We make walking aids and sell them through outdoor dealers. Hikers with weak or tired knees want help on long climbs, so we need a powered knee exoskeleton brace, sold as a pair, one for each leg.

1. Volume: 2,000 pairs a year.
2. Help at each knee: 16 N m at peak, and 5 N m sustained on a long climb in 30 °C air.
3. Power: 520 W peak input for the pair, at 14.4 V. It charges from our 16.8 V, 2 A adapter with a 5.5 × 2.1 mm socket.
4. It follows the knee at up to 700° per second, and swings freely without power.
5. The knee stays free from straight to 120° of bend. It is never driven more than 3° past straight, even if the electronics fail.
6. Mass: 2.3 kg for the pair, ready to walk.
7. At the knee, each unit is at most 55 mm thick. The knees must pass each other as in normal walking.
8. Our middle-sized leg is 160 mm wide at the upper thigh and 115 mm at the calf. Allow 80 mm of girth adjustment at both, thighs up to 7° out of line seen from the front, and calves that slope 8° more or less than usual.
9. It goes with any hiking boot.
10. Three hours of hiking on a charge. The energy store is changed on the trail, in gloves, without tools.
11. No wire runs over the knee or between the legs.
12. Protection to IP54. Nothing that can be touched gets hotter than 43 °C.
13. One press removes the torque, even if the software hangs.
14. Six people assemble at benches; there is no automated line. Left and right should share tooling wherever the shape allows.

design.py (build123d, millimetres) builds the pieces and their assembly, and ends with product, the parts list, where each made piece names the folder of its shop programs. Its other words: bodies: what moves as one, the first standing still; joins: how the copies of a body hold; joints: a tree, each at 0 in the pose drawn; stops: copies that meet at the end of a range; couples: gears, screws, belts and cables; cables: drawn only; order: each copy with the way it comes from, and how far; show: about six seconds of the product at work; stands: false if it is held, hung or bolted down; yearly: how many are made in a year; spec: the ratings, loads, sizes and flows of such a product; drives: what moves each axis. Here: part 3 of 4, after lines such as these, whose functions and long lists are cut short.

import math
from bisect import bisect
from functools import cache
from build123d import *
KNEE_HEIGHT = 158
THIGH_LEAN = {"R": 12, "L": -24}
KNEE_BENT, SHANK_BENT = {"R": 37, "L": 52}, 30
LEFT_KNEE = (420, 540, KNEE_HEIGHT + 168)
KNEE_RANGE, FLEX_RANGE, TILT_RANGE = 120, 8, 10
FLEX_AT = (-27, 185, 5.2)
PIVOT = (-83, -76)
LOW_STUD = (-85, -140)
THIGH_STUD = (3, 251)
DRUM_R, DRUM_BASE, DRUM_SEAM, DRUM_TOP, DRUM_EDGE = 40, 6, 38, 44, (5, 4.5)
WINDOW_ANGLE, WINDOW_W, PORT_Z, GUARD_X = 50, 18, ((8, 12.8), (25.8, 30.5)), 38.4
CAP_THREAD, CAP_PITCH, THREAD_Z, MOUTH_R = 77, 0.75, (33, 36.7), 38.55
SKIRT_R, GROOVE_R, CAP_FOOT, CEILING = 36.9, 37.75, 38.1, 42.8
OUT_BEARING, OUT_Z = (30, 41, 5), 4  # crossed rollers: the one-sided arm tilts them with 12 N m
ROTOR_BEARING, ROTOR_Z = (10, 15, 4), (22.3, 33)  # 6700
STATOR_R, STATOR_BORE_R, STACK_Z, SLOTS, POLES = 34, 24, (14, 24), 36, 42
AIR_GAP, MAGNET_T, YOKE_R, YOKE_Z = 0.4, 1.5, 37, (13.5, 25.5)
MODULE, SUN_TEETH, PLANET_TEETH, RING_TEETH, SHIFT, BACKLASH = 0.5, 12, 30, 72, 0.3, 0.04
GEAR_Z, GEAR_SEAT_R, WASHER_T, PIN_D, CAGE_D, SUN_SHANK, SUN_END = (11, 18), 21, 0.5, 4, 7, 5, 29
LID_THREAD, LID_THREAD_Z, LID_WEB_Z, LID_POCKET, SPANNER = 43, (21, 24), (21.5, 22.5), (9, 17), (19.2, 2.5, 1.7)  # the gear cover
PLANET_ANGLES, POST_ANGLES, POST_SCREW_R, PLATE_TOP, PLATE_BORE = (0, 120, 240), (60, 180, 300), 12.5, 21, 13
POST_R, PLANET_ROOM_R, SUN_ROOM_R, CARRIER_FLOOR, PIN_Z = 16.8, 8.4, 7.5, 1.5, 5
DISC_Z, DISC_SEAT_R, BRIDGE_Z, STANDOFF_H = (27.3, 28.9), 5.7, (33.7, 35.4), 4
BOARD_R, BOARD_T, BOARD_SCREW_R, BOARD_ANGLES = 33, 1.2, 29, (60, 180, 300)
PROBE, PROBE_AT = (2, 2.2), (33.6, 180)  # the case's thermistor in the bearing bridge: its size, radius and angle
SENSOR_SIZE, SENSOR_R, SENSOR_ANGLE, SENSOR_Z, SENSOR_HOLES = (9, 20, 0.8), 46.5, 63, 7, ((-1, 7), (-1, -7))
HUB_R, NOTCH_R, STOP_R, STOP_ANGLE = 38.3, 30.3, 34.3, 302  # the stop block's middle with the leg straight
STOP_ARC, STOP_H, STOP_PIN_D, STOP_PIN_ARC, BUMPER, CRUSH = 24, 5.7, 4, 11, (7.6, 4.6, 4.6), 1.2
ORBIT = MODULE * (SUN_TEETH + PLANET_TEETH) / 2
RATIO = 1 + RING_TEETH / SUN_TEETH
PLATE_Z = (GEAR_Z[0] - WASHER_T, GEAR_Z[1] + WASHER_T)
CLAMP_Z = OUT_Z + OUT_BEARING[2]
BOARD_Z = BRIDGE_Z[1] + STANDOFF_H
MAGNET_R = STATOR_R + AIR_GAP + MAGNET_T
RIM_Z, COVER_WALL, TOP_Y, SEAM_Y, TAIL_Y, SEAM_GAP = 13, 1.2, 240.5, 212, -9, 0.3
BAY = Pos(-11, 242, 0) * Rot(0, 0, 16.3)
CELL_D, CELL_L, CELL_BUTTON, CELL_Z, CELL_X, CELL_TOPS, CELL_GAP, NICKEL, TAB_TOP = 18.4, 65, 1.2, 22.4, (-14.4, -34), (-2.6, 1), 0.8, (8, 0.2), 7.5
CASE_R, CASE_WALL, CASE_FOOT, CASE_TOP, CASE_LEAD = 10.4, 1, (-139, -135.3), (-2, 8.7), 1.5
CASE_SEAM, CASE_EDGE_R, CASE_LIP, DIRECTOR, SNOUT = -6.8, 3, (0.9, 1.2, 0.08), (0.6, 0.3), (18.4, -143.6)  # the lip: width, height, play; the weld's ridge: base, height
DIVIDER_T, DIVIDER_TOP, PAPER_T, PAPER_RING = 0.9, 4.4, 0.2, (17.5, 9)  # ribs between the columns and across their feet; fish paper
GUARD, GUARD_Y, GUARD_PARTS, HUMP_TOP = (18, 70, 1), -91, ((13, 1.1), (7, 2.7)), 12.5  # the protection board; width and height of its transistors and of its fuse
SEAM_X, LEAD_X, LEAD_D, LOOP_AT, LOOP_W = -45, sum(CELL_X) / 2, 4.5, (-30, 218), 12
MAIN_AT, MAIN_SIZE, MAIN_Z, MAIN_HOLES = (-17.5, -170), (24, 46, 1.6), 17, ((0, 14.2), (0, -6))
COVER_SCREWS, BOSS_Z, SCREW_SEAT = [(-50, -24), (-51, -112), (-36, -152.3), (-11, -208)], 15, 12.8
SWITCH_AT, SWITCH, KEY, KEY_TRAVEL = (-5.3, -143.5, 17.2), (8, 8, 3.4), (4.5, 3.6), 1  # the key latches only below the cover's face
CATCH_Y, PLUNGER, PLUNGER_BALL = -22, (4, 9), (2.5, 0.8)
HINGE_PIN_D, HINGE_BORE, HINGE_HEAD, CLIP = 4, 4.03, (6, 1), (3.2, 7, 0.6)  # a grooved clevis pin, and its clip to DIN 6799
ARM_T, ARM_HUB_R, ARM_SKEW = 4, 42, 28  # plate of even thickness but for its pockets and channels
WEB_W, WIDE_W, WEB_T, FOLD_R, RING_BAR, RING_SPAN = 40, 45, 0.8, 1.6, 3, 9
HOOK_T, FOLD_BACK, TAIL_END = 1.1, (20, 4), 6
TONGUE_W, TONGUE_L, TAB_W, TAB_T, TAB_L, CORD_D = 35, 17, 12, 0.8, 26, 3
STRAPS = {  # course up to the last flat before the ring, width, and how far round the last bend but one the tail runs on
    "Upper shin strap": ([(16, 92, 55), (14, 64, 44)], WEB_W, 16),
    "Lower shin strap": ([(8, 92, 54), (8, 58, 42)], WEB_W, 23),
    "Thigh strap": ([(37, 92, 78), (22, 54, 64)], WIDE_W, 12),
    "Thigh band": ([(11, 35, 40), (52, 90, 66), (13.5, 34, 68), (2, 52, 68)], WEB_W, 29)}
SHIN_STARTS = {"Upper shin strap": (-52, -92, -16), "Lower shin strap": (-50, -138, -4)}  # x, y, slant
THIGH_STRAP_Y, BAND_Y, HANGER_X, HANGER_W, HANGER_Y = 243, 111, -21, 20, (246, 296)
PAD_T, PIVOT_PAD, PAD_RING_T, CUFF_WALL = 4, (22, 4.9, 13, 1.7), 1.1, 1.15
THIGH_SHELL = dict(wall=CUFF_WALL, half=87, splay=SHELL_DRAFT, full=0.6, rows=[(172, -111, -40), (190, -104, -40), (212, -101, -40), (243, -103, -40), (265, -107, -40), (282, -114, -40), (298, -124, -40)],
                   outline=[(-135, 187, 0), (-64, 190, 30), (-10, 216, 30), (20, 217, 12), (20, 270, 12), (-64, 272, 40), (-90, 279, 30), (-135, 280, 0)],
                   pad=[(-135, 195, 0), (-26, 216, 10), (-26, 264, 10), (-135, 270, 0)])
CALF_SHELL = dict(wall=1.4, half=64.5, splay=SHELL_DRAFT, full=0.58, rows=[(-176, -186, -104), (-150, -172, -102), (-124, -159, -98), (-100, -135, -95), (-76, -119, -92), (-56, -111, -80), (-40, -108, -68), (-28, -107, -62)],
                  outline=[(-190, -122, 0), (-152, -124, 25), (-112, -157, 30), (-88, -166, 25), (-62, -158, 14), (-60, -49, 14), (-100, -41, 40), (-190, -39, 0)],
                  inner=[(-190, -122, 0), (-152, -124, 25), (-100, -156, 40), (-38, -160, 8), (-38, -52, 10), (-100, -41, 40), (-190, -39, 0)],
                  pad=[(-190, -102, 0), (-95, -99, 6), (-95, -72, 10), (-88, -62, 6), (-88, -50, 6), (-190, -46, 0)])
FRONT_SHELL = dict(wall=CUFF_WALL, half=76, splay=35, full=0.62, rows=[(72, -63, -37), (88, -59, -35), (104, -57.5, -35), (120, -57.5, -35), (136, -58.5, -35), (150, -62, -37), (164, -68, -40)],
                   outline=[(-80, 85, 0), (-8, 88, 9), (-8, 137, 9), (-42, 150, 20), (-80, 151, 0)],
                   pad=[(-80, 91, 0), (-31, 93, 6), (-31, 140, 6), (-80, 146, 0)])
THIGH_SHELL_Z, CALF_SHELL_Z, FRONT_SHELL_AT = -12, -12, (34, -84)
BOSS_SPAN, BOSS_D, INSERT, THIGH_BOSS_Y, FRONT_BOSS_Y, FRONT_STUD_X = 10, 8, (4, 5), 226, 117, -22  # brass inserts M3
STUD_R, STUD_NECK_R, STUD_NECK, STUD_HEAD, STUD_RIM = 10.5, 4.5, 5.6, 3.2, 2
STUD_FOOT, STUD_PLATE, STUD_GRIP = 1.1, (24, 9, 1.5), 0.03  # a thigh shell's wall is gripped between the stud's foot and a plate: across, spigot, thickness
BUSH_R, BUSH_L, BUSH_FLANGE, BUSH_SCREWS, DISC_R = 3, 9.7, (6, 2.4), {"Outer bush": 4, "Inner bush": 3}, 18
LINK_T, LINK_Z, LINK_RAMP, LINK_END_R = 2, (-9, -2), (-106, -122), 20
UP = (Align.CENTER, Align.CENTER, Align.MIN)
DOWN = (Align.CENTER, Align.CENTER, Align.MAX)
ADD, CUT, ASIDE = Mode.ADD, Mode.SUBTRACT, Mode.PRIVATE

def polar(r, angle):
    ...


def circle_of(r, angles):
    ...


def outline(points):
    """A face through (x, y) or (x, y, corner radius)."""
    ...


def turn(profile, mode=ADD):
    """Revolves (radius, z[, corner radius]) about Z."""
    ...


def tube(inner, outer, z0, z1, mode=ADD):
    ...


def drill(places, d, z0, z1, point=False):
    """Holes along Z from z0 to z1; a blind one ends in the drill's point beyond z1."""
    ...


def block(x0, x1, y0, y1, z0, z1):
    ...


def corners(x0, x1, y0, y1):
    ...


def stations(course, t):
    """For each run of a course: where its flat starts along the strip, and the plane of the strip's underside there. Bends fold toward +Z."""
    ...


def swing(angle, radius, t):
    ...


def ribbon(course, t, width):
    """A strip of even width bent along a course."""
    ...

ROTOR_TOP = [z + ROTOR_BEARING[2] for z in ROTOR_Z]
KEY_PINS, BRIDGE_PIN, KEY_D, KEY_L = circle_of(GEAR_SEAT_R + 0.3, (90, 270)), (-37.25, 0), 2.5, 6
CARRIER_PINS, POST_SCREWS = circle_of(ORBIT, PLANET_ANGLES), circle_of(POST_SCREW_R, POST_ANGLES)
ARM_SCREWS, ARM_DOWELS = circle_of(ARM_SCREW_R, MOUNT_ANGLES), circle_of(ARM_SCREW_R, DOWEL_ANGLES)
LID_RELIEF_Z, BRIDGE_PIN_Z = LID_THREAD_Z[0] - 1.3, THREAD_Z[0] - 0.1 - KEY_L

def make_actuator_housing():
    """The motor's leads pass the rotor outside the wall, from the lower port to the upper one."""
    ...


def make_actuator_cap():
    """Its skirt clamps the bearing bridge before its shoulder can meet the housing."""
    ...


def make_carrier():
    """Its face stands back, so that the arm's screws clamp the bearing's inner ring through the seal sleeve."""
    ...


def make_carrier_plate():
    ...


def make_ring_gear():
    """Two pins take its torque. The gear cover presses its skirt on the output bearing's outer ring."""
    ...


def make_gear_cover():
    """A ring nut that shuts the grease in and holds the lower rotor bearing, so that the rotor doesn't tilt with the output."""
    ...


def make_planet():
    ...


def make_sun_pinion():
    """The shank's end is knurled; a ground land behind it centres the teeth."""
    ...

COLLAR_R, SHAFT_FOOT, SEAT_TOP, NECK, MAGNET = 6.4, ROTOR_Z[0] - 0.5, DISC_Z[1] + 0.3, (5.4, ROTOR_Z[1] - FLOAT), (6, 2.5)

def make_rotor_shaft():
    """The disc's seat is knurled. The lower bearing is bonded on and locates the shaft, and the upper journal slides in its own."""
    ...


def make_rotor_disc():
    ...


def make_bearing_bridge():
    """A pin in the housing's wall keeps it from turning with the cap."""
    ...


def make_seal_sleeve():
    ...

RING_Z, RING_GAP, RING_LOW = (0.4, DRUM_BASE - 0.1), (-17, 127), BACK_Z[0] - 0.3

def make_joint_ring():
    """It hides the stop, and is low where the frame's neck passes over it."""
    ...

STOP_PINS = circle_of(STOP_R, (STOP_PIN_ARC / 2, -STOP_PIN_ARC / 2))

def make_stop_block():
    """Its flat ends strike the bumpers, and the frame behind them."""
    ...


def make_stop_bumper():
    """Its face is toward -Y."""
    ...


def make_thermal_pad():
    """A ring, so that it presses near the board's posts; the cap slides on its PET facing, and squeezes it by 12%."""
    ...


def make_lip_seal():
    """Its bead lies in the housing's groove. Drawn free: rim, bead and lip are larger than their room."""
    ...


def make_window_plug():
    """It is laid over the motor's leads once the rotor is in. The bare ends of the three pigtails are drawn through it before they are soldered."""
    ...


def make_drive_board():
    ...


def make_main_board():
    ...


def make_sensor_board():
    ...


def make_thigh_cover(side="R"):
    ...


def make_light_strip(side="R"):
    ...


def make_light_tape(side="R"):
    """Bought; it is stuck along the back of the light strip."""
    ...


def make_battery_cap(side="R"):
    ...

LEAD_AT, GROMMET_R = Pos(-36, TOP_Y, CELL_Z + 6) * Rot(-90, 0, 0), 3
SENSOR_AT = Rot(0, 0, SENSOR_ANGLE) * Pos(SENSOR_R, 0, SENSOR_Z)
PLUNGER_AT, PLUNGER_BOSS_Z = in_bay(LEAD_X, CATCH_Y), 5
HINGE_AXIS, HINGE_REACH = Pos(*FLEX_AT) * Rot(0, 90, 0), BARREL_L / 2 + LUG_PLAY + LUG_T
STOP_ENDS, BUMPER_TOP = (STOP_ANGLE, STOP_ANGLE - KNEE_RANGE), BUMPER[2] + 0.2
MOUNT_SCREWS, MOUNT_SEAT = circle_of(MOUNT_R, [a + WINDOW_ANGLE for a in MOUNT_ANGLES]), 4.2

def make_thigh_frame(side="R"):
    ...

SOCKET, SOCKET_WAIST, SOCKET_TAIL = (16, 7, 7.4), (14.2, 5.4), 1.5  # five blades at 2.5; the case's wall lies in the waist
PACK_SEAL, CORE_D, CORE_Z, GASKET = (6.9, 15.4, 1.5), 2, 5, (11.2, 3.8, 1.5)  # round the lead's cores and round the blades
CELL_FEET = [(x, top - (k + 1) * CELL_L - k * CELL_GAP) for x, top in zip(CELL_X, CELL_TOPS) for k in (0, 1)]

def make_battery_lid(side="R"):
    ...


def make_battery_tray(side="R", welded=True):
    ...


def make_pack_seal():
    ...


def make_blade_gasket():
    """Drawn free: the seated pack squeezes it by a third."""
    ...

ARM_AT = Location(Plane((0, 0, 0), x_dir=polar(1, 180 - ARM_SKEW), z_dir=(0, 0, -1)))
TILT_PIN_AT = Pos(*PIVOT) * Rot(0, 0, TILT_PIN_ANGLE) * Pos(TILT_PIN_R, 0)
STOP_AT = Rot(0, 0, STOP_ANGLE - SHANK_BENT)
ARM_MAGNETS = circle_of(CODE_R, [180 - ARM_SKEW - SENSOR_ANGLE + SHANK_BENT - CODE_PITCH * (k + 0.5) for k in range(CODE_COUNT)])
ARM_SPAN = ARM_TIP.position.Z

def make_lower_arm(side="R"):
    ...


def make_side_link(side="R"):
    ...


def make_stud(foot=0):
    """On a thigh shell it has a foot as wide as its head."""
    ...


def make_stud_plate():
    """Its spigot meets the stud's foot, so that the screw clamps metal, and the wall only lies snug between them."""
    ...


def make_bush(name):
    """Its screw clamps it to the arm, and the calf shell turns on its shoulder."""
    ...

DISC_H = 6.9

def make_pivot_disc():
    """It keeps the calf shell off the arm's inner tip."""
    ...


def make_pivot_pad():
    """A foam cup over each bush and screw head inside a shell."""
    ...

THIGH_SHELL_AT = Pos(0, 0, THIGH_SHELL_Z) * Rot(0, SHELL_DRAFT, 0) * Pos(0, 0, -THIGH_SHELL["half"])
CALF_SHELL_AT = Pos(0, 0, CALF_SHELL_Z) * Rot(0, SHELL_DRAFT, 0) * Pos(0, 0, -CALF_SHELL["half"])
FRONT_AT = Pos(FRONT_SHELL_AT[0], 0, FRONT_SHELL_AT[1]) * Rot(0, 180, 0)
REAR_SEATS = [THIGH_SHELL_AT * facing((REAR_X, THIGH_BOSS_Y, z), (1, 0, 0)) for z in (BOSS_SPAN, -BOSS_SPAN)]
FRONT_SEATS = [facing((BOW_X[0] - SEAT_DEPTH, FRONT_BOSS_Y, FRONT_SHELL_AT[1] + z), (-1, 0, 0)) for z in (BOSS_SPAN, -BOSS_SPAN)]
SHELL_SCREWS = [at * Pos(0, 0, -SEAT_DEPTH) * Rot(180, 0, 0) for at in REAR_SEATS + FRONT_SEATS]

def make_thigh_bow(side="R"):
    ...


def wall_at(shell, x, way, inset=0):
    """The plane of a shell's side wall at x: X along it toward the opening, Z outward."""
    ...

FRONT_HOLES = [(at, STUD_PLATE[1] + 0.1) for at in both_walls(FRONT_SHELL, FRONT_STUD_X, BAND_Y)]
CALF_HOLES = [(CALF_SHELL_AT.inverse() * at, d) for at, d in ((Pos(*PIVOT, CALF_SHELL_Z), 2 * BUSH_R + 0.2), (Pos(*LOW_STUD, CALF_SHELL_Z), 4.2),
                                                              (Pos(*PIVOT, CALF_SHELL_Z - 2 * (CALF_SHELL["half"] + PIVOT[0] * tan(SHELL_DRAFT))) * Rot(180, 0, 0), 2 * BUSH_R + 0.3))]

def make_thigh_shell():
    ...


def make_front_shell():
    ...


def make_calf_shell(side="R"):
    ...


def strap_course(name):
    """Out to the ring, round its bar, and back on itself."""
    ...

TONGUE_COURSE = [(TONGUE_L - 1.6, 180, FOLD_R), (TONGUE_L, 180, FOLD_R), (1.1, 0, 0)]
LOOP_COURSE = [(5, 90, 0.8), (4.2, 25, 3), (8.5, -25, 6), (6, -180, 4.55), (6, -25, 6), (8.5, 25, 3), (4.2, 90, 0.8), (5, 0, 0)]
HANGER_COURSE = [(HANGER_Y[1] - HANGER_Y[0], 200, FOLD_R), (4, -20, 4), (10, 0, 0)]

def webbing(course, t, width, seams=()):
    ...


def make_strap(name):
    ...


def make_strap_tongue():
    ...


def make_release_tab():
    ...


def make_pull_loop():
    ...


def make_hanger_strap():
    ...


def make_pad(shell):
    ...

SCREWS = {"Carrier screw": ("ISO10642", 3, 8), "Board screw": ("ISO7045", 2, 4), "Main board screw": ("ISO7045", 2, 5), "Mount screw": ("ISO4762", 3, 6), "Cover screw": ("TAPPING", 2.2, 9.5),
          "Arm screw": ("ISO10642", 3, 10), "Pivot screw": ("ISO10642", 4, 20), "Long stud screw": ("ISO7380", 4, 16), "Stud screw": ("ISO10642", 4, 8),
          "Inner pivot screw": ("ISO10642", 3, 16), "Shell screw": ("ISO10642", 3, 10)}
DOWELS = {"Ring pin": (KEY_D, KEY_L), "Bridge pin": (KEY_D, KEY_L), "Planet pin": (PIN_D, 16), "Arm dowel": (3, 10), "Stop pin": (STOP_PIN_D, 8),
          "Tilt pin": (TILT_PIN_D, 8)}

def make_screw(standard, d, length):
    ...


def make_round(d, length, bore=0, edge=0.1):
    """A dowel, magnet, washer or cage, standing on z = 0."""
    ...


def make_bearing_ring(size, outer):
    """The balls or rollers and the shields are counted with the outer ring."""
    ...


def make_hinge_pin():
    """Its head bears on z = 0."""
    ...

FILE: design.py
def make_clip():
    """It is open toward +X."""
    groove, outside, t = CLIP
    with BuildPart() as p:
        tube(groove / 2, outside / 2, 0, t)
        add(block(0, outside, -0.42 * groove, 0.42 * groove, 0, t), mode=CUT)
    return p.part


def make_insert():
    with BuildPart() as p:
        tube(1.5, INSERT[0] / 2, -INSERT[1], 0)
    return p.part


def make_plunger():
    """Its face is at z = 0, and its sprung ball stands above."""
    (d, length), (ball, stroke) = PLUNGER, PLUNGER_BALL
    with BuildPart() as p:
        Cylinder(d / 2, length, align=DOWN)
        with Locations((0, 0, stroke - ball / 2)):
            Sphere(ball / 2)
        with Locations((0, 0, -length)):
            Box(0.6, d, 0.8, align=UP, mode=CUT)
    return p.part


def make_power_switch():
    with BuildPart() as p:
        Box(*SWITCH, align=UP)
        drill([(0, 0)], KEY[0] + 0.06, SWITCH[2], SWITCH[2] - 1 - KEY_TRAVEL)
    return p.part


def make_hook_tape(name):
    """It is sewn under the tail's end, and lies on the strap's loop face."""
    out, width, tail = STRAPS[name]
    return webbing([(0.5, tail, out[-2][2] + WEB_T), (out[-1][0], 0, 0)], HOOK_T, width - 2)


def make_o_ring():
    with BuildPart() as p:
        Torus(GROOVE_R + 0.4, 0.5)
    return p.part


COIL_R, COIL_END, COIL_W, SLOT_MOUTH, POLE_ARC = (26.6, 32), 2.6, 4.3, 1.2, 7


def make_stator():
    z0, z1 = STACK_Z
    with BuildPart() as p:
        tube(STATOR_BORE_R, COIL_R[0], z0, z1)
        with BuildSketch(Plane.XY.offset(z0)):
            Circle(STATOR_R)
            Circle(COIL_R[1], mode=CUT)
            with PolarLocations(STATOR_R - 1, SLOTS, 180 / SLOTS):
                Rectangle(3, SLOT_MOUTH, mode=CUT)
        extrude(amount=z1 - z0)
        with BuildSketch(Plane.YZ.offset(COIL_R[0] - 0.2)):
            with Locations((0, (z0 + z1) / 2)):
                RectangleRounded(COIL_W, z1 - z0 + 2 * COIL_END, 1.4)
        coil = extrude(amount=COIL_R[1] - COIL_R[0] + 0.3, mode=ASIDE)
        with PolarLocations(0, SLOTS):
            add(coil)
    return p.part


def make_rotor_ring():
    with BuildPart() as p:
        tube(MAGNET_R, YOKE_R, *YOKE_Z)
        pole = revolve(Plane.XZ * outline(corners(MAGNET_R - MAGNET_T, MAGNET_R + 0.1, *STACK_Z)), Axis.Z, POLE_ARC, mode=ASIDE)
        with PolarLocations(0, POLES, -POLE_ARC / 2):
            add(pole)
    return p.part


def make_standoff():
    with BuildPart() as p:
        with BuildSketch():
            RegularPolygon(2, 6, major_radius=False)
        extrude(amount=STANDOFF_H)
        Cylinder(1, 2, align=DOWN)
        drill([(0, 0)], 2, STANDOFF_H, 0.6)
    return p.part


def make_cell():
    r = CELL_D / 2
    with BuildPart() as p:
        turn([(0, 0), (r - 0.4, 0), (r, 0.5), (r, CELL_L - CELL_BUTTON - 0.5), (r - 0.4, CELL_L - CELL_BUTTON), (3.3, CELL_L - CELL_BUTTON), (3.3, CELL_L), (0, CELL_L)])
    return p.part


def make_cell_bridge():
    """Nickel strip across the tops of the two columns."""
    (a, b), (low, high), (w, t) = CELL_X, CELL_TOPS, NICKEL
    with BuildPart() as p:
        with BuildSketch(Plane.XY.offset(-w / 2)):
            Polygon((a + 4, low), (a + 4, low + t), (LEAD_X + t / 2, low + t), (LEAD_X + t / 2, high + t), (b - 4, high + t), (b - 4, high), (LEAD_X - t / 2, high), (LEAD_X - t / 2, low), align=None)
        extrude(amount=w, dir=(0, 0, 1))
    return p.part


def make_cell_link():
    """It is welded to both cells while they stand side by side, and folds as they are swung into line."""
    w, t = NICKEL
    with BuildPart() as p:
        add(Rot(-90, 0, 0) * Pos(-w / 2, 0, -CELL_GAP / 2) * ribbon([(12, 180, CELL_GAP / 2 - t), (12, 0, 0)], t, w))
    return p.part


def make_cell_tab():
    with BuildPart() as p:
        add(block(-NICKEL[0] / 2, NICKEL[0] / 2, -NICKEL[1] / 2, NICKEL[1] / 2, -NICKEL[0] / 2, TAB_TOP))
    return p.part


def make_barrier_strip():
    """It is stuck on a column's shoulder, under the protection board."""
    with BuildPart() as p:
        revolve(Rot(0, 0, 8) * (Plane.XZ * outline(corners(CELL_D / 2, CELL_D / 2 + PAPER_T, -GUARD[1] / 2, GUARD[1] / 2))), Axis.Z, 55)
    return p.part


def make_protection_board():
    """It lies in the lid's hump, with its parts in the valley between the cells."""
    (wide, low), (narrow, high) = GUARD_PARTS
    with BuildPart() as p:
        Box(*GUARD, align=DOWN)
        with Locations(*[(0, y, -GUARD[2]) for y in (-22, -14, 2, 10)]):
            Box(wide, 6, low, align=DOWN)
        with Locations((0, -6, -GUARD[2])):
            Box(narrow, 6, high, align=DOWN)
    return p.part


BLADES, BLADE = [(2.5 * k, 0) for k in range(-2, 3)], (0.5, 4.5, 3.5)
HEADER = (15, 6, 2 * (CELL_Z - MAIN_Z - MAIN_SIZE[2]))

def make_battery_socket():
    front = (Align.CENTER, Align.MIN, Align.CENTER)
    with BuildPart() as p:
        Box(*SOCKET, align=front)
        with Locations((0, SNOUT[1] - SOCKET_Y - 0.03)):
            Box(SOCKET[0], CASE_WALL + 0.2, SOCKET[2], align=front, mode=CUT)
            Box(SOCKET_WAIST[0], CASE_WALL + 0.2, SOCKET_WAIST[1], align=front)
        with Locations(*BLADES):
            Box(BLADE[0], SOCKET[1] + SOCKET_TAIL, BLADE[2] - 1, align=front)
            Box(BLADE[0], BLADE[1] + 0.5, BLADE[2] + 0.4, align=front, mode=CUT)
    return p.part


def make_battery_header():
    with BuildPart() as p:
        Box(*HEADER, align=(Align.CENTER, Align.MAX, Align.CENTER))
        with Locations(*BLADES):
            Box(BLADE[0], BLADE[1] + 1, BLADE[2], align=(Align.CENTER, Align.MIN, Align.CENTER))
    return p.part


def make_grommet():
    r = LEAD_D / 2
    with BuildPart() as p:
        turn([(r, -COVER_WALL), (GROMMET_R, -COVER_WALL), (GROMMET_R, 0), (r + 1.4, 0), (r + 0.6, 2.5), (r, 2.5)])
    return p.part


def make_lead_plug():
    with BuildPart() as p:
        turn([(0, 0), (3, 0), (4.5, 9), (4.5, 24), (2.75, 24), (2.75, 33), (1.05, 33), (1.05, 25), (0, 25)])
    return p.part


def make_strap_ring(width):
    """A rectangular ring; the strap's bar is its Y axis."""
    with BuildPart() as p:
        path = Pos(RING_SPAN / 2, 0) * outline([(*at, 1.8) for at in corners(-RING_SPAN / 2, RING_SPAN / 2, -width / 2 - 2, width / 2 + 2)]).outer_wire()
        add(Solid.sweep(Face(Wire.make_circle(RING_BAR / 2, Plane(path @ 0, z_dir=path % 0))), path))
    return p.part


def make_buckle():
    """The hanger's bar is its Y axis. The sleeve has a vee at its mouth, and the latches stand in its waist."""
    half = HANGER_W / 2
    with BuildPart() as p:
        waist = [(-1, half + 3, 1), (7, half + 3), (11, half + 5.5, 3), (19, half + 2, 5), (27, half + 4, 3), (30, half + 3), (42, half + 3, 2)]
        extrude(outline(waist + [(x, -y, *r) for x, y, *r in waist[::-1]]), 1.1, both=True)
        extrude(outline([(7, half + 2, 1), (11, half + 4.5, 2), (19, half - 3, 4), (27, half + 3, 1), (27, -half - 3, 1), (19, 3 - half, 4), (11, -half - 4.5, 2), (7, -half - 2, 1)]), 4, both=True)
        with Locations((3, 0), (32, 0), (38, 0)):
            Box(4, HANGER_W + 1, 9, mode=CUT)
        with Locations((13, 0, 4)):
            Box(7, 2, 2, mode=CUT)
        for z in (1.1, -4):
            extrude(Pos(0, 0, z) * outline([(18, 0, 1.5), (28, -half), (28, half)]), 2.9, dir=(0, 0, 1), mode=CUT)
        with Locations((19, half - 0.4), (19, 0.4 - half)):
            Box(5, 1.2, 3, mode=CUT)
    return p.part


# ---- Where the copies stand
SIDES = "RL"
UNIT = {"R": Pos(0, 0, KNEE_HEIGHT) * Rot(0, THIGH_LEAN["R"], 0) * Rot(90, 0, 0), "L": Pos(*LEFT_KNEE) * Rot(0, THIGH_LEAN["L"], 0) * Rot(90, 0, 0)}
BELOW_KNEE = ("shank", "calf", "rotor", "planet 1", "planet 2", "planet 3")
HANDED = ("Thigh frame", "Thigh cover", "Light strip", "Light tape", "Battery cap", "Lower arm", "Side link", "Thigh bow", "Calf shell", "Battery shell A", "Battery shell B")
HERE, FLIP, DRUM, CARRIER = Location(), Rot(180, 0, 0), Rot(0, 0, WINDOW_ANGLE), Rot(0, 0, 180 - ARM_SKEW)
PACK, ALONG = BAY * Pos(0, 0, CELL_Z), Rot(-90, 0, 0)


def frame_of(side, body):
    return UNIT[side] * Rot(0, 0, (SHANK_BENT - KNEE_BENT[side]) * (body in BELOW_KNEE))


def placed(side, body, at, keeps="XZ"):
    """A place of the right unit, or its mirror image on the left. keeps."""
    if side == "L":
        plane = Plane(at)
        o, x, z = (Vector(v.X, v.Y, -v.Z) for v in (plane.origin, plane.x_dir, plane.z_dir))
        at = Location(Plane(o, x_dir=-x if keeps == "YZ" else x, z_dir=-z if keeps == "XY" else z))
    return frame_of(side, body) * at


def point(side, body, at):
    return [round(v, 3) for v in placed(side, body, at if isinstance(at, Location) else Pos(*at)).position]


def way(side, body, vector, at=HERE):
    tip, root = (placed(side, body, at * Pos(*v)).position for v in (vector, (0, 0, 0)))
    return [round(v, 5) for v in (tip - root).normalized()]


def on(places, z, at=HERE, turned=HERE):
    return [at * Pos(*p, z) * turned for p in places]


def stack(heights, at=DRUM):
    return [at * Pos(0, 0, z) for z in heights]


def inside(shell_at, shell, x, y, wall, slant=0):
    """Where a strap is sewn to the inside of a shell's wall."""
    return shell_at * Pos(0, y, 0) * wall_at(shell, x, wall, shell["wall"]) * FLIP * Rot(0, 0, slant)


STRAP_AT = {**{name: inside(CALF_SHELL_AT, CALF_SHELL, x, y, -1, slant) for name, (x, y, slant) in SHIN_STARTS.items()},
            "Thigh strap": inside(THIGH_SHELL_AT, THIGH_SHELL, -6, THIGH_STRAP_Y, -1), "Thigh band": inside(FRONT_AT, FRONT_SHELL, -24, BAND_Y, -1)}
SHELL_STUDS = [Pos(*THIGH_STUD, THIGH_SHELL_Z), FRONT_AT * FRONT_HOLES[0][0]]
# Each strap's body, its stud, and the way from the stud to the tip of the release tab
STUDS = {"Upper shin strap": ("calf", Pos(*PIVOT, 0), 160), "Lower shin strap": ("calf", Pos(*LOW_STUD, LINK_Z[1]), 160),
         "Thigh strap": ("cuff", SHELL_STUDS[0] * Pos(0, 0, STUD_FOOT), 172), "Thigh band": ("cuff", SHELL_STUDS[1] * Pos(0, 0, STUD_FOOT), 180)}
RING_SWING = {"Upper shin strap": 3, "Lower shin strap": 0, "Thigh strap": 12, "Thigh band": 22}


def ring_at(name):
    course, k = strap_course(name), len(STRAPS[name][0])
    return STRAP_AT[name] * stations(course, WEB_T)[k][1] * Pos(course[k][0], 0, -FOLD_R) * Rot(0, -RING_SWING[name], 0)


def hook_at(name):
    out, _, tail = STRAPS[name]
    length, angle, radius = out[-2]
    return STRAP_AT[name] * stations(out, WEB_T)[-3][1] * Pos(length, 0, 0) * swing(angle - tail, radius, WEB_T) * Pos(-0.5, 0, -HOOK_T)


def tongue_at(name):
    return ring_at(name) * Pos(RING_SPAN, 0, 0) * FLIP * Pos(TONGUE_L - TONGUE_COURSE[0][0], 0, -WEB_T - FOLD_R)


CORD_R = STUD_NECK_R + TAB_T + FOLD_R + 1.4


def tab_at(name):
    _, stud, angle = STUDS[name]
    return stud * Rot(0, 0, angle) * Pos(CORD_R, 0, STUD_NECK / 2) * Rot(0, 180, 0) * Pos(-TAB_L, 0, -TAB_T - FOLD_R)


HANGER_AT = Location(Plane((HANGER_X, HANGER_Y[0], THIGH_SHELL_Z), x_dir=(0, 1, 0)))
LOOP_ROOT = Location(Plane((LOOP_AT[0], LOOP_AT[1], CELL_Z + CASE_R), x_dir=(0, 1, 0))) * Pos(-stations(LOOP_COURSE, TAB_T)[-1][1].position.X / 2, 0, 0)
SOCKET_Y, PLUG_AT = MAIN_AT[1] + MAIN_SIZE[1] / 2 + 1.5, Pos(4, 345, 8) * Rot(0, 0, -25) * ALONG
SWITCH_PLACE = BAY * Location(Plane(SWITCH_AT, x_dir=(0, 0, 1), z_dir=(1, 0, 0)))
BUSH_Z = -ARM_T - BUSH_L - BUSH_FLANGE[1]
BUSHES = [Pos(*PIVOT, BUSH_Z), Pos(*PIVOT, -ARM_SPAN - BUSH_Z) * FLIP]
CUFF_STRAPS, CALF_STRAPS = ["Thigh strap", "Thigh band"], list(SHIN_STARTS)
CALF_SEATS = [CALF_SHELL_AT * Pos(0, at.position.Y, 0) * wall_at(CALF_SHELL, at.position.X, wall, CALF_SHELL["wall"]) * FLIP for (at, _), wall in zip(CALF_HOLES, (1, 1, -1))]
STUD_PLATES = [at * Pos(0, 0, STUD_GRIP - CUFF_WALL) for at in SHELL_STUDS]
PAD_SEATS = CALF_SEATS + [at * Pos(0, 0, -STUD_PLATE[2]) * FLIP for at in STUD_PLATES]
TOP_SLANT = math.degrees(math.atan2(CASE_TOP[0] - CASE_TOP[1], CELL_X[0] - CELL_X[1] + 2 * CASE_R))
SEAL_AT = PACK * Pos(LEAD_X, (sum(CASE_TOP) - CASE_WALL) / 2, CASE_SEAM + PACK_SEAL[1] / 2 - 0.05) * Rot(0, 0, TOP_SLANT) * Rot(90, 0, 0) * Pos(0, 0, -PACK_SEAL[2] / 2)
CELLS = [PACK * (Pos(x, y) * ALONG if x == CELL_X[0] else Pos(x, y + CELL_L) * ALONG * FLIP) for x, y in CELL_FEET]

# For each piece: the body and the place of each of its copies in the right unit
COPIES = {
    "Actuator housing": {"thigh": [DRUM]}, "Actuator cap": {"thigh": [DRUM]}, "Cap seal": {"thigh": stack([(THREAD_Z[1] + DRUM_SEAM) / 2])},
    "Lip seal": {"thigh": [DRUM]}, "Gear cover": {"thigh": [DRUM]}, "Ring gear": {"thigh": [DRUM]}, "Ring pin": {"thigh": on(KEY_PINS, GEAR_Z[1] - KEY_L, DRUM)},
    "Output bearing outer": {"thigh": stack([OUT_Z])}, "Output bearing inner": {"shank": stack([OUT_Z])}, "Bridge pin": {"thigh": on([BRIDGE_PIN], BRIDGE_PIN_Z, DRUM)},
    "Rotor bearing outer": {"thigh": stack(ROTOR_Z)}, "Rotor bearing inner": {"rotor": stack(ROTOR_Z)},
    "Stator": {"thigh": [DRUM]}, "Rotor ring": {"rotor": [CARRIER]}, "Rotor disc": {"rotor": [CARRIER]}, "Rotor shaft": {"rotor": [CARRIER]}, "Sun pinion": {"rotor": [CARRIER]},
    "Rotor magnet": {"rotor": stack([ROTOR_TOP[1] - MAGNET[1]])}, "Output magnet": {"shank": on(ARM_MAGNETS, 0, ARM_AT)},
    "Carrier": {"shank": [CARRIER]}, "Carrier plate": {"shank": [CARRIER]}, "Seal sleeve": {"shank": [CARRIER]},
    "Carrier screw": {"shank": on(POST_SCREWS, PLATE_TOP, CARRIER)}, "Planet pin": {"shank": on(CARRIER_PINS, PIN_Z, CARRIER)},
    "Needle cage": {"shank": on(CARRIER_PINS, GEAR_Z[0], CARRIER)}, "Thrust washer": {"shank": [*on(CARRIER_PINS, PLATE_Z[0], CARRIER), *on(CARRIER_PINS, GEAR_Z[1], CARRIER)]},
    "Planet": {f"planet {k + 1}": [CARRIER * Rot(0, 0, a) * Pos(ORBIT, 0, 0) * Rot(0, 0, 180 / PLANET_TEETH)] for k, a in enumerate(PLANET_ANGLES)},
    "Bearing bridge": {"thigh": [DRUM]}, "Case thermistor": {"thigh": [DRUM * Pos(*polar(*PROBE_AT), BRIDGE_Z[0])]}, "Standoff": {"thigh": on(circle_of(BOARD_SCREW_R, BOARD_ANGLES), BRIDGE_Z[1], DRUM)},
    "Drive board": {"thigh": stack([BOARD_Z])}, "Thermal pad": {"thigh": stack([BOARD_Z + BOARD_T])}, "Window plug": {"thigh": [DRUM]},
    "Sensor board": {"thigh": [SENSOR_AT]}, "Main board": {"thigh": on([MAIN_AT], MAIN_Z, BAY)}, "Light tape": {"thigh": [HERE]},
    "Board screw": {"thigh": [*on(circle_of(BOARD_SCREW_R, BOARD_ANGLES), BOARD_Z + BOARD_T, DRUM), *on(SENSOR_HOLES, SENSOR_SIZE[2], SENSOR_AT)]},
    "Main board screw": {"thigh": on(MAIN_HOLES, MAIN_Z + MAIN_SIZE[2], BAY * Pos(*MAIN_AT))},
    "Thigh frame": {"thigh": [HERE]}, "Thigh cover": {"thigh": [HERE]}, "Light strip": {"thigh": [HERE]}, "Joint ring": {"thigh": [Rot(0, 0, sum(RING_GAP) / 2)]},
    "Mount screw": {"thigh": on(MOUNT_SCREWS, MOUNT_SEAT, turned=FLIP)}, "Cover screw": {"thigh": on(COVER_SCREWS, SCREW_SEAT, BAY, FLIP)},
    "Stop bumper": {"thigh": [Rot(0, 0, a + w * STOP_ARC / 2) * Pos(STOP_R - 0.1, 0, BUMPER_TOP - BUMPER[2] / 2) * (HERE if w > 0 else FLIP) for a, w in zip(STOP_ENDS, (1, -1))]},
    "Power switch": {"thigh": [SWITCH_PLACE]}, "Power key": {"key": [SWITCH_PLACE * Pos(0, 0, SWITCH[2] - 1)]}, "Plunger": {"thigh": [Pos(*PLUNGER_AT, CELL_Z - CASE_R - 0.1)]},
    "Hinge pin": {"thigh": [HINGE_AXIS * Pos(0, 0, -HINGE_REACH)]}, "Hinge clip": {"thigh": [HINGE_AXIS * Pos(0, 0, HINGE_REACH + 0.12) * Rot(0, 0, -90)]},
    "Battery header": {"thigh": [PACK * Pos(MAIN_AT[0], SOCKET_Y - 1, 0)]},
    "Battery shell A": {"thigh": [PACK]}, "Battery shell B": {"thigh": [PACK]}, "Battery cap": {"thigh": [HERE]}, "Pull loop": {"thigh": [LOOP_ROOT]},
    "Cell": {"thigh": CELLS}, "Cell ring": {"thigh": [at * Pos(0, 0, CELL_L - CELL_BUTTON) for at in CELLS]},
    "Barrier strip": {"thigh": [PACK * Pos(x, GUARD_Y, 0) * Location(Plane((0, 0, 0), x_dir=(0, 0, 1), z_dir=(0, way, 0))) for x, way in zip(CELL_X, (-1, 1))]},
    "Cell bridge": {"thigh": [PACK]}, "Cell tab": {"thigh": [PACK * Pos(x, y - NICKEL[1] / 2) for x, y in CELL_FEET[1::2]]},
    "Cell link": {"thigh": [PACK * Pos(x, y - CELL_GAP / 2) * Rot(0, turned, 0) for (x, y), turned in zip(CELL_FEET[::2], (180, 0))]},
    "Protection board": {"thigh": [PACK * Pos(LEAD_X, GUARD_Y, HUMP_TOP - CASE_WALL)]},
    "Battery socket": {"thigh": [PACK * Pos(MAIN_AT[0], SOCKET_Y, 0)]}, "Blade gasket": {"thigh": [PACK * Pos(MAIN_AT[0], SOCKET_Y - 1, 0) * ALONG]},
    "Pack seal": {"thigh": [SEAL_AT]}, "Grommet": {"thigh": [LEAD_AT]}, "Lead plug": {"thigh": [PLUG_AT]},
    "Lower arm": {"shank": [ARM_AT]}, "Arm screw": {"shank": on(ARM_SCREWS, -ARM_T, CARRIER, FLIP)}, "Arm dowel": {"shank": on(ARM_DOWELS, -ARM_T, CARRIER)},
    "Stop block": {"shank": [STOP_AT]}, "Stop pin": {"shank": on(STOP_PINS, -ARM_T, STOP_AT)}, "Tilt pin": {"shank": [TILT_PIN_AT * FLIP]},
    "Silver stud": {"shank": [Pos(*PIVOT, 0)]}, "Outer bush": {"shank": BUSHES[:1]}, "Inner bush": {"shank": BUSHES[1:]},
    "Pivot screw": {"shank": [BUSHES[0] * FLIP]}, "Inner pivot screw": {"shank": [BUSHES[1] * FLIP]}, "Long stud screw": {"calf": [Pos(*LOW_STUD, CALF_SHELL_Z - CALF_SHELL["wall"]) * FLIP]},
    "Pivot disc": {"shank": [Pos(*PIVOT, ARM_T + DISC_H + 0.1 - ARM_SPAN) * FLIP]},
    "Side link": {"calf": [HERE]}, "Calf shell": {"calf": [CALF_SHELL_AT]}, "Calf pad": {"calf": [CALF_SHELL_AT]},
    "Black stud": {"calf": [STUDS["Lower shin strap"][1]]}, "Cuff stud": {"cuff": SHELL_STUDS}, "Stud plate": {"cuff": STUD_PLATES}, "Stud screw": {"cuff": PAD_SEATS[3:]},
    "Thigh bow": {"cuff": [HERE]},
    "Pad ring": {"calf": PAD_SEATS[:3], "cuff": PAD_SEATS[3:]}, "Pivot pad": {body: [at * Pos(0, 0, PAD_RING_T) for at in seats] for body, seats in (("calf", PAD_SEATS[:3]), ("cuff", PAD_SEATS[3:]))},
    "Thigh shell": {"cuff": [THIGH_SHELL_AT]}, "Thigh pad": {"cuff": [THIGH_SHELL_AT]}, "Front shell": {"cuff": [FRONT_AT]}, "Front pad": {"cuff": [FRONT_AT]},
    "Shell screw": {"cuff": SHELL_SCREWS}, "Shell insert": {"cuff": [at * FLIP for at in REAR_SEATS + FRONT_SEATS]},
    **{name: {STUDS[name][0]: [STRAP_AT[name]]} for name in STRAPS}, **{f"{name} hook tape": {STUDS[name][0]: [hook_at(name)]} for name in STRAPS},
    "Strap ring": {"calf": [ring_at(n) for n in CALF_STRAPS], "cuff": [ring_at("Thigh band")]}, "Wide ring": {"cuff": [ring_at("Thigh strap")]},
    "Strap tongue": {"calf": [tongue_at(n) for n in CALF_STRAPS], "cuff": [tongue_at(n) for n in CUFF_STRAPS]},
    "Release tab": {"calf": [tab_at(n) for n in CALF_STRAPS], "cuff": [tab_at(n) for n in CUFF_STRAPS]},
    "Hanger strap": {"cuff": [HANGER_AT]}, "Buckle": {"cuff": [HANGER_AT * Pos(HANGER_COURSE[0][0], 0, WEB_T + FOLD_R)]}}
KEEPS = {**dict.fromkeys([*HANDED, "Cell bridge", "Battery socket", "Battery header", "Thigh shell", "Thigh pad", "Front shell", "Front pad", "Calf pad",
                          "Stop bumper", "Cell link", "Barrier strip"], "XY"), **dict.fromkeys(["Main board", "Pack seal"], "YZ")}


def places(name, sides=SIDES):
    return [placed(side, body, at, KEEPS.get(name, "XZ")) for side in sides for body, found in COPIES[name].items() for at in found]


def copies(name, piece, sides=SIDES):
    return [at * piece for at in places(name, sides)]


def named(name, side):
    """The names of a piece's copies on one leg."""
    count = sum(map(len, COPIES[name].values()))
    return [f"{name} {side}-1"] if name in HANDED else [f"{name}-{k + 1 + count * SIDES.index(side)}" for k in range(count)]


def body_name(side, body):
    return "cuffs" if body == "cuff" else f"{'right' if side == 'R' else 'left'} {body}"


if __name__ == "__main__":
    assembly = Compound(children=[
        *copies("Thigh frame", make_thigh_frame("R"), "R"),  # Thigh frame R
        *copies("Thigh frame", make_thigh_frame("L"), "L"),  # Thigh frame L
        *copies("Thigh cover", make_thigh_cover("R"), "R"),  # Thigh cover R
        *copies("Thigh cover", make_thigh_cover("L"), "L"),  # Thigh cover L
        *copies("Light strip", make_light_strip("R"), "R"),  # Light strip R
        *copies("Light strip", make_light_strip("L"), "L"),  # Light strip L
        *copies("Battery cap", make_battery_cap("R"), "R"),  # Battery cap R
        *copies("Battery cap", make_battery_cap("L"), "L"),  # Battery cap L
        *copies("Lower arm", make_lower_arm("R"), "R"),  # Lower arm R
        *copies("Lower arm", make_lower_arm("L"), "L"),  # Lower arm L
        *copies("Side link", make_side_link("R"), "R"),  # Side link R
        *copies("Side link", make_side_link("L"), "L"),  # Side link L
        *copies("Thigh bow", make_thigh_bow("R"), "R"),  # Thigh bow R
        *copies("Thigh bow", make_thigh_bow("L"), "L"),  # Thigh bow L
        *copies("Actuator housing", make_actuator_housing()),  # Actuator housing
        *copies("Actuator cap", make_actuator_cap()),  # Actuator cap
        *copies("Gear cover", make_gear_cover()),  # Gear cover
        *copies("Ring gear", make_ring_gear()),  # Ring gear
        *copies("Rotor disc", make_rotor_disc()),  # Rotor disc
        *copies("Rotor shaft", make_rotor_shaft()),  # Rotor shaft
        *copies("Sun pinion", make_sun_pinion()),  # Sun pinion
        *copies("Carrier", make_carrier()),  # Carrier
        *copies("Carrier plate", make_carrier_plate()),  # Carrier plate
        *copies("Seal sleeve", make_seal_sleeve()),  # Seal sleeve
        *copies("Planet", make_planet()),  # Planet
        *copies("Bearing bridge", make_bearing_bridge()),  # Bearing bridge
        *copies("Drive board", make_drive_board()),  # Drive board
        *copies("Sensor board", make_sensor_board()),  # Sensor board
        *copies("Main board", make_main_board()),  # Main board
        *copies("Thermal pad", make_thermal_pad()),  # Thermal pad
        *copies("Window plug", make_window_plug()),  # Window plug
        *copies("Joint ring", make_joint_ring()),  # Joint ring
        *copies("Stop block", make_stop_block()),  # Stop block
        *copies("Stop bumper", make_stop_bumper()),  # Stop bumper
        *copies("Pack seal", make_pack_seal()),  # Pack seal
        *copies("Blade gasket", make_blade_gasket()),  # Blade gasket
        *copies("Pivot pad", make_pivot_pad()),  # Pivot pad
        *copies("Pull loop", make_pull_loop()),  # Pull loop
        *copies("Outer bush", make_bush("Outer bush")),  # Outer bush
        *copies("Inner bush", make_bush("Inner bush")),  # Inner bush
        *copies("Pivot disc", make_pivot_disc()),  # Pivot disc
        *copies("Calf shell", make_calf_shell("R"), "R"),  # Calf shell R
        *copies("Calf shell", make_calf_shell("L"), "L"),  # Calf shell L
        *copies("Thigh shell", make_thigh_shell()),  # Thigh shell
        *copies("Front shell", make_front_shell()),  # Front shell
        *copies("Strap tongue", make_strap_tongue()),  # Strap tongue
        *copies("Release tab", make_release_tab()),  # Release tab
        *copies("Hanger strap", make_hanger_strap()),  # Hanger strap
        *copies("Battery shell A", make_battery_lid("R"), "R"),  # Battery shell A R
        *copies("Battery shell A", make_battery_lid("L"), "L"),  # Battery shell A L
        *copies("Battery shell B", make_battery_tray("R"), "R"),  # Battery shell B R
        *copies("Battery shell B", make_battery_tray("L"), "L"),  # Battery shell B L
        *copies("Silver stud", make_stud()),  # Silver stud
        *copies("Black stud", make_stud()),  # Black stud
        *copies("Cuff stud", make_stud(STUD_FOOT)),  # Cuff stud
        *copies("Stud plate", make_stud_plate()),  # Stud plate
        *copies("Calf pad", make_pad(CALF_SHELL)),  # Calf pad
        *copies("Thigh pad", make_pad(THIGH_SHELL)),  # Thigh pad
        *copies("Front pad", make_pad(FRONT_SHELL)),  # Front pad
        *copies("Upper shin strap", make_strap("Upper shin strap")),  # Upper shin strap
        *copies("Lower shin strap", make_strap("Lower shin strap")),  # Lower shin strap
        *copies("Thigh strap", make_strap("Thigh strap")),  # Thigh strap
        *copies("Thigh band", make_strap("Thigh band")),  # Thigh band
        *copies("Lip seal", make_lip_seal()),  # Lip seal
        *copies("Upper shin strap hook tape", make_hook_tape("Upper shin strap")),  # Upper shin strap hook tape
        *copies("Lower shin strap hook tape", make_hook_tape("Lower shin strap")),  # Lower shin strap hook tape
        *copies("Thigh strap hook tape", make_hook_tape("Thigh strap")),  # Thigh strap hook tape
        *copies("Thigh band hook tape", make_hook_tape("Thigh band")),  # Thigh band hook tape
        *copies("Power switch", make_power_switch()),  # Power switch
        *copies("Power key", make_round(KEY[0], KEY[1] + 1, edge=0.3)),  # Power key
        *copies("Plunger", make_plunger()),  # Plunger
        *copies("Stator", make_stator()),  # Stator
        *copies("Rotor ring", make_rotor_ring()),  # Rotor ring
        *copies("Case thermistor", make_round(*PROBE, edge=0.3)),  # Case thermistor
        *copies("Standoff", make_standoff()),  # Standoff
        *copies("Cell", make_cell()),  # Cell
        *copies("Cell bridge", make_cell_bridge()),  # Cell bridge
        *copies("Cell link", make_cell_link()),  # Cell link
        *copies("Cell ring", make_round(PAPER_RING[0], PAPER_T, PAPER_RING[1], 0.05)),  # Cell ring
        *copies("Barrier strip", make_barrier_strip()),  # Barrier strip
        *copies("Protection board", make_protection_board()),  # Protection board
        *copies("Light tape", make_light_tape("R"), "R"),  # Light tape R
        *copies("Light tape", make_light_tape("L"), "L"),  # Light tape L
        *copies("Battery socket", make_battery_socket()),  # Battery socket
        *copies("Battery header", make_battery_header()),  # Battery header
        *copies("Grommet", make_grommet()),  # Grommet
        *copies("Lead plug", make_lead_plug()),  # Lead plug
        *copies("Buckle", make_buckle()),  # Buckle
        *copies("Cap seal", make_o_ring()),  # Cap seal
        *copies("Output bearing outer", make_bearing_ring(OUT_BEARING, True)),  # Output bearing outer
        *copies("Output bearing inner", make_bearing_ring(OUT_BEARING, False)),  # Output bearing inner
        *copies("Rotor bearing outer", make_bearing_ring(ROTOR_BEARING, True)),  # Rotor bearing outer
        *copies("Rotor bearing inner", make_bearing_ring(ROTOR_BEARING, False)),  # Rotor bearing inner
        *copies("Rotor magnet", make_round(*MAGNET)),  # Rotor magnet
        *copies("Output magnet", make_round(*MAGNET)),  # Output magnet
        *copies("Needle cage", make_round(CAGE_D - 0.03, GEAR_Z[1] - GEAR_Z[0], PIN_D)),  # Needle cage
        *copies("Thrust washer", make_round(8, WASHER_T, PIN_D + 0.1)),  # Thrust washer
        *copies("Cell tab", make_cell_tab()),  # Cell tab
        *copies("Strap ring", make_strap_ring(WEB_W)),  # Strap ring
        *copies("Wide ring", make_strap_ring(WIDE_W)),  # Wide ring
        *copies("Ring pin", make_round(*DOWELS["Ring pin"], edge=0.3)),  # Ring pin
        *copies("Planet pin", make_round(*DOWELS["Planet pin"], edge=0.3)),  # Planet pin
        *copies("Hinge pin", make_hinge_pin()),  # Hinge pin
        *copies("Hinge clip", make_clip()),  # Hinge clip
        *copies("Shell insert", make_insert()),  # Shell insert
        *copies("Pad ring", make_round(PIVOT_PAD[0], PAD_RING_T, PIVOT_PAD[2])),  # Pad ring

        *copies("Arm dowel", make_round(*DOWELS["Arm dowel"], edge=0.3)),  # Arm dowel
        *copies("Stop pin", make_round(*DOWELS["Stop pin"], edge=0.3)),  # Stop pin
        *copies("Bridge pin", make_round(*DOWELS["Bridge pin"], edge=0.3)),  # Bridge pin
        *copies("Tilt pin", make_round(*DOWELS["Tilt pin"], edge=0.3)),  # Tilt pin
        *copies("Carrier screw", make_screw(*SCREWS["Carrier screw"])),  # Carrier screw
        *copies("Board screw", make_screw(*SCREWS["Board screw"])),  # Board screw
        *copies("Main board screw", make_screw(*SCREWS["Main board screw"])),  # Main board screw
        *copies("Mount screw", make_screw(*SCREWS["Mount screw"])),  # Mount screw
        *copies("Cover screw", make_screw(*SCREWS["Cover screw"])),  # Cover screw
        *copies("Arm screw", make_screw(*SCREWS["Arm screw"])),  # Arm screw
        *copies("Pivot screw", make_screw(*SCREWS["Pivot screw"])),  # Pivot screw
        *copies("Inner pivot screw", make_screw(*SCREWS["Inner pivot screw"])),  # Inner pivot screw
        *copies("Long stud screw", make_screw(*SCREWS["Long stud screw"])),  # Long stud screw
        *copies("Stud screw", make_screw(*SCREWS["Stud screw"])),  # Stud screw
        *copies("Shell screw", make_screw(*SCREWS["Shell screw"])),  # Shell screw
    ])


# ---- The product
def made(material, finish, **more):
    return {"material": material, "finish": finish, **more}


def bought(name, material, finish, grams, **more):
    return {"bought": name, "material": material, "finish": finish, "grams": grams, **more}


def thread(male, d, pitch, z0, z1):
    return {"male": male, "d": d, "pitch": pitch, "from": [0, 0, z0], "to": [0, 0, z1]}


SILVER, GRAPHITE, BLACK, TEAL, WEBBING = "#d5d9de paint", "#3d424b plastic", "#17181b plastic", "#35b7c9 fabric", "#1b1c20 fabric"
BRIGHT, DARK = "#d5d9de anodised aluminium", "#24272c anodised aluminium"
ALLOY, HARD_ALLOY, GEAR_STEEL = "aluminium 6061-T6", "aluminium 7075-T6", "case-hardening steel 16MnCr5"
MADE = {
    "Thigh frame": made("aluminium A380", "#3a3e45 paint"), "Thigh cover": made("PC-ABS", SILVER), "Light strip": made("PC", "#2fd6e6 plastic"), "Battery cap": made("PC-ABS", SILVER),
    "Lower arm": made(HARD_ALLOY, SILVER), "Side link": made("PA6-GF30", GRAPHITE), "Thigh bow": made(HARD_ALLOY, "#43474e paint"),
    "Actuator housing": made(ALLOY, BRIGHT, threads=[thread(False, CAP_THREAD, CAP_PITCH, *THREAD_Z), thread(False, LID_THREAD, CAP_PITCH, *LID_THREAD_Z)]),
    "Actuator cap": made(ALLOY, BRIGHT, threads=[thread(True, CAP_THREAD, CAP_PITCH, THREAD_Z[0] + 0.6, THREAD_Z[1])]),
    "Gear cover": made(ALLOY, "aluminium", threads=[thread(True, LID_THREAD, CAP_PITCH, LID_THREAD_Z[0] + 0.6, LID_THREAD_Z[1])]), "Stop block": made(HARD_ALLOY, "aluminium"),
    "Ring gear": made("alloy steel 42CrMo4", "steel"), "Rotor disc": made(HARD_ALLOY, "aluminium"), "Rotor shaft": made(HARD_ALLOY, DARK),
    "Sun pinion": made(GEAR_STEEL, "steel"), "Planet": made(GEAR_STEEL, "steel"), "Carrier": made(HARD_ALLOY, "aluminium"), "Carrier plate": made(HARD_ALLOY, "aluminium"),
    "Seal sleeve": made(ALLOY, DARK), "Bearing bridge": made(ALLOY, "aluminium"),
    **{name: made("FR4", "green") for name in ("Drive board", "Sensor board", "Main board")},
    "Pack seal": made("rubber EPDM", "black rubber"), "Blade gasket": made("foam", BLACK),
    "Thermal pad": made("silicone", "#8fa7c4 plastic"), "Window plug": made("silicone", BLACK), "Joint ring": made("acetal (POM)", BLACK), "Stop bumper": made("TPU", BLACK),
    "Lip seal": made("rubber NBR", "black rubber"), "Battery shell A": made("PC-ABS", BLACK), "Battery shell B": made("PC-ABS", BLACK, set=True),
    **{name: made(HARD_ALLOY, DARK) for name in BUSH_SCREWS}, "Pivot disc": made("acetal (POM)", BLACK),
    "Silver stud": made(ALLOY, BRIGHT, folder="stud"), "Black stud": made(ALLOY, DARK, folder="stud"), "Cuff stud": made(ALLOY, DARK), "Stud plate": made(ALLOY, DARK),
    "Calf shell": made("PP", GRAPHITE), **{f"{name} shell": made("PP-GF30", GRAPHITE) for name in ("Thigh", "Front")}, **{f"{name} pad": made("foam", BLACK) for name in ("Calf", "Thigh", "Front", "Pivot")},
    **{name: made("fabric", WEBBING) for name in (*STRAPS, "Strap tongue", "Hanger strap")}, "Release tab": made("fabric", TEAL), "Pull loop": made("fabric", TEAL)}
MOTOR = f"frameless outer-rotor BLDC motor 68x10, {SLOTS} slots {POLES} poles, 14.4 V 260 W, 0.85 Nm rated 2.5 Nm peak, with thermistor"
POWER_SWITCH = "sealed latching push switch 8x8x7, IP67, 30 V 0.1 A, 5 N, travel 1"
ROLLER_BEARING = "crossed roller bearing CRBT305A 30x41x5"
BOUGHT = {
    "Stator": bought(MOTOR, "electrical steel", "copper", 105), "Rotor ring": bought(MOTOR, "steel", "steel", 44),
    "Output bearing outer": bought(ROLLER_BEARING, "steel", "steel", 13), "Output bearing inner": bought(ROLLER_BEARING, "steel", "steel", 8),
    "Rotor bearing outer": bought("ball bearing 6700 10x15x4", "steel", "steel", 1.2), "Rotor bearing inner": bought("ball bearing 6700 10x15x4", "steel", "steel", 0.7),
    "Needle cage": bought("needle roller cage K4x7x7", "steel", "steel", 0.5), "Thrust washer": bought("hardened shim washer DIN 988 4x8x0.5", "steel", "steel", 0.2),
    "Cap seal": {"bought": "ORING 75x1"}, "Rotor magnet": bought("diametrically magnetised encoder magnet 6x2.5, NdFeB N35H", "neodymium", "nickel", 0.5),
    "Output magnet": bought("axially magnetised disc magnet 6x2.5, NdFeB N35", "neodymium", "nickel", 0.5),
    "Power switch": bought(POWER_SWITCH, "PA6", BLACK, 0.4), "Power key": bought(POWER_SWITCH, "PA6", "#b9bec5 plastic", 0.1),
    # The plunger is set from the leg side, and so is the force that holds the pack
    "Plunger": bought("spring ball plunger M4x9, ball 2.5, stroke 0.8, 8.5 to 14 N", "stainless steel 303", "stainless steel", 0.6, threads=[thread(True, PLUNGER[0], 0.7, 0, -PLUNGER[1])]),
    **{f"{name} hook tape": bought("hook tape, sew-on", "fabric", WEBBING, 0.4) for name in STRAPS},
    "Case thermistor": bought("NTC thermistor 10k, epoxy bead 2 mm, on leads", "epoxy", BLACK, 0.01),
    "Standoff": bought("brass spacer M2x4 male-female", "brass", "brass", 0.4, threads=[thread(True, 2, 0.4, 0, -2), thread(False, 2, 0.4, STANDOFF_H, 0.6)]),
    "Cell": bought("lithium-ion cell 18650, 3.6 V 3 Ah 20 A", "steel DC01", "#3f8f6a plastic", 45), "Cell bridge": bought("nickel-plated cell strip 8x0.2", "steel DC01", "nickel", 0.5), "Cell tab": bought("nickel-plated cell tab 8x0.2", "steel DC01", "nickel", 0.1),
    "Cell link": bought("nickel-plated cell strip 8x0.2, folded", "steel DC01", "nickel", 0.3),
    "Cell ring": bought("self-adhesive fish-paper insulating ring for 18650", "card", "#2f6b4f plastic", 0.04), "Barrier strip": bought("self-adhesive fish-paper strip 9x70x0.2", "card", "#2f6b4f plastic", 0.15),
    **{f"Light tape {side}": bought("COB LED tape 4 mm, 12 V 0.3 W, ice blue, self-adhesive", "silicone", "white plastic", 0.6) for side in SIDES},
    "Protection board": bought("4S lithium-ion protection board (BMS) 14.4 V 20 A with fuse and thermistor, separate reverse-blocking 2 A charge port", "FR4", "green", 5),
    "Battery socket": bought("5-blade battery socket 2.5 pitch 20 A, with mounting groove and solder tails", "PA6", BLACK, 1.2), "Battery header": bought("5-blade battery header 2.5 pitch 20 A", "PA6", BLACK, 1.2),
    "Grommet": bought("cable grommet with strain relief 4.5 mm", "rubber", "black rubber", 0.2), "Lead plug": bought("sealed DC plug 5.5x2.1 for the extension pack or the mains charger, 16.8 V 2 A", "PVC", BLACK, 5),
    "Strap ring": bought("rectangular strap ring 40 mm", "acetal", BLACK, 1.5), "Wide ring": bought("rectangular strap ring 45 mm", "acetal", "#8b9098 plastic", 1.7),
    "Buckle": bought("side-release buckle 20 mm", "acetal", GRAPHITE, 5),
    **{name: {"bought": f"ISO2338 {d}x{length}"} for name, (d, length) in DOWELS.items()},
    "Planet pin": bought("hardened needle-bearing pin 4x16 h5, 60 HRC", "bearing steel 100Cr6", "steel", 1.6),
    "Hinge pin": bought("hardened clevis pin 4x54 h6 with head and clip groove", "stainless steel 420", "stainless steel", 5.5), "Hinge clip": {"bought": f"DIN6799 {CLIP[0]}"},
    "Shell insert": {"bought": f"INSERT M3x{INSERT[1]}"}, "Pad ring": bought("hook-and-loop ring 22x13, self-adhesive", "fabric", WEBBING, 0.15),
    # Every screw in metal goes in with thread locker
    **{name: {"bought": f"{standard} {'' if standard == 'TAPPING' else 'M'}{d}x{length}"} for name, (standard, d, length) in SCREWS.items()}}
PIECES = {title: {"folder": title.lower().replace(" ", "_"), **words} for name, words in MADE.items() for title in ([f"{name} {side}" for side in SIDES] if name in HANDED else [name])} | BOUGHT


LID, TRAY = "Battery shell A", "Battery shell B"


def bodies():
    found = {"cuffs": []}
    for side in SIDES:
        for name, where in COPIES.items():
            for copy, body in zip(named(name, side), [body for body, at in where.items() for _ in at]):
                found.setdefault(body_name(side, body), []).append(copy)
    return found


def joints(side):
    """Bending the knee is positive on both legs."""
    part, bend = lambda body: body_name(side, body), [0, 1, 0]
    joint = lambda name, parent, child, at, axis, **more: {"name": part(name), "type": "hinge", "on": part(parent), "moves": part(child), "at": point(side, child, at), "axis": axis, **more}
    # The two free hinges follow the leg that is strapped into them: it is their "load"
    return [joint("flex", "cuff", "thigh", FLEX_AT, way(side, "thigh", (1, 0, 0)), range=[-FLEX_RANGE, FLEX_RANGE], holds_by="load"),
            joint("knee", "thigh", "shank", (0, 0, CLAMP_Z), bend, range=[-KNEE_BENT[side], KNEE_RANGE - KNEE_BENT[side]]),
            joint("calf tilt", "shank", "calf", (*PIVOT, LINK_Z[0]), bend, range=[-TILT_RANGE, TILT_RANGE], holds_by="load"),
            joint("rotor", "thigh", "rotor", (0, 0, ROTOR_Z[1] + 2), bend),
            *[joint(body, "shank", body, at * Pos(0, 0, sum(GEAR_Z) / 2), bend) for body, (at,) in COPIES["Planet"].items()],
            joint("power", "thigh", "key", SWITCH_PLACE * Pos(0, 0, SWITCH[2]), way(side, "thigh", (0, 0, -1), SWITCH_PLACE), type="slide", range=[0, KEY_TRAVEL])]


def couples(side):
    (ring,), (sun,), planets, knee = named("Ring gear", side), named("Sun pinion", side), named("Planet", side), body_name(side, "knee")
    return [*[{"follows": body_name(side, f"planet {k + 1}"), "drive": knee, "ratio": -RING_TEETH / PLANET_TEETH, "between": [planet, ring]} for k, planet in enumerate(planets)],
            {"follows": body_name(side, "rotor"), "drive": knee, "ratio": RATIO, "between": [sun, planets[0]]}]
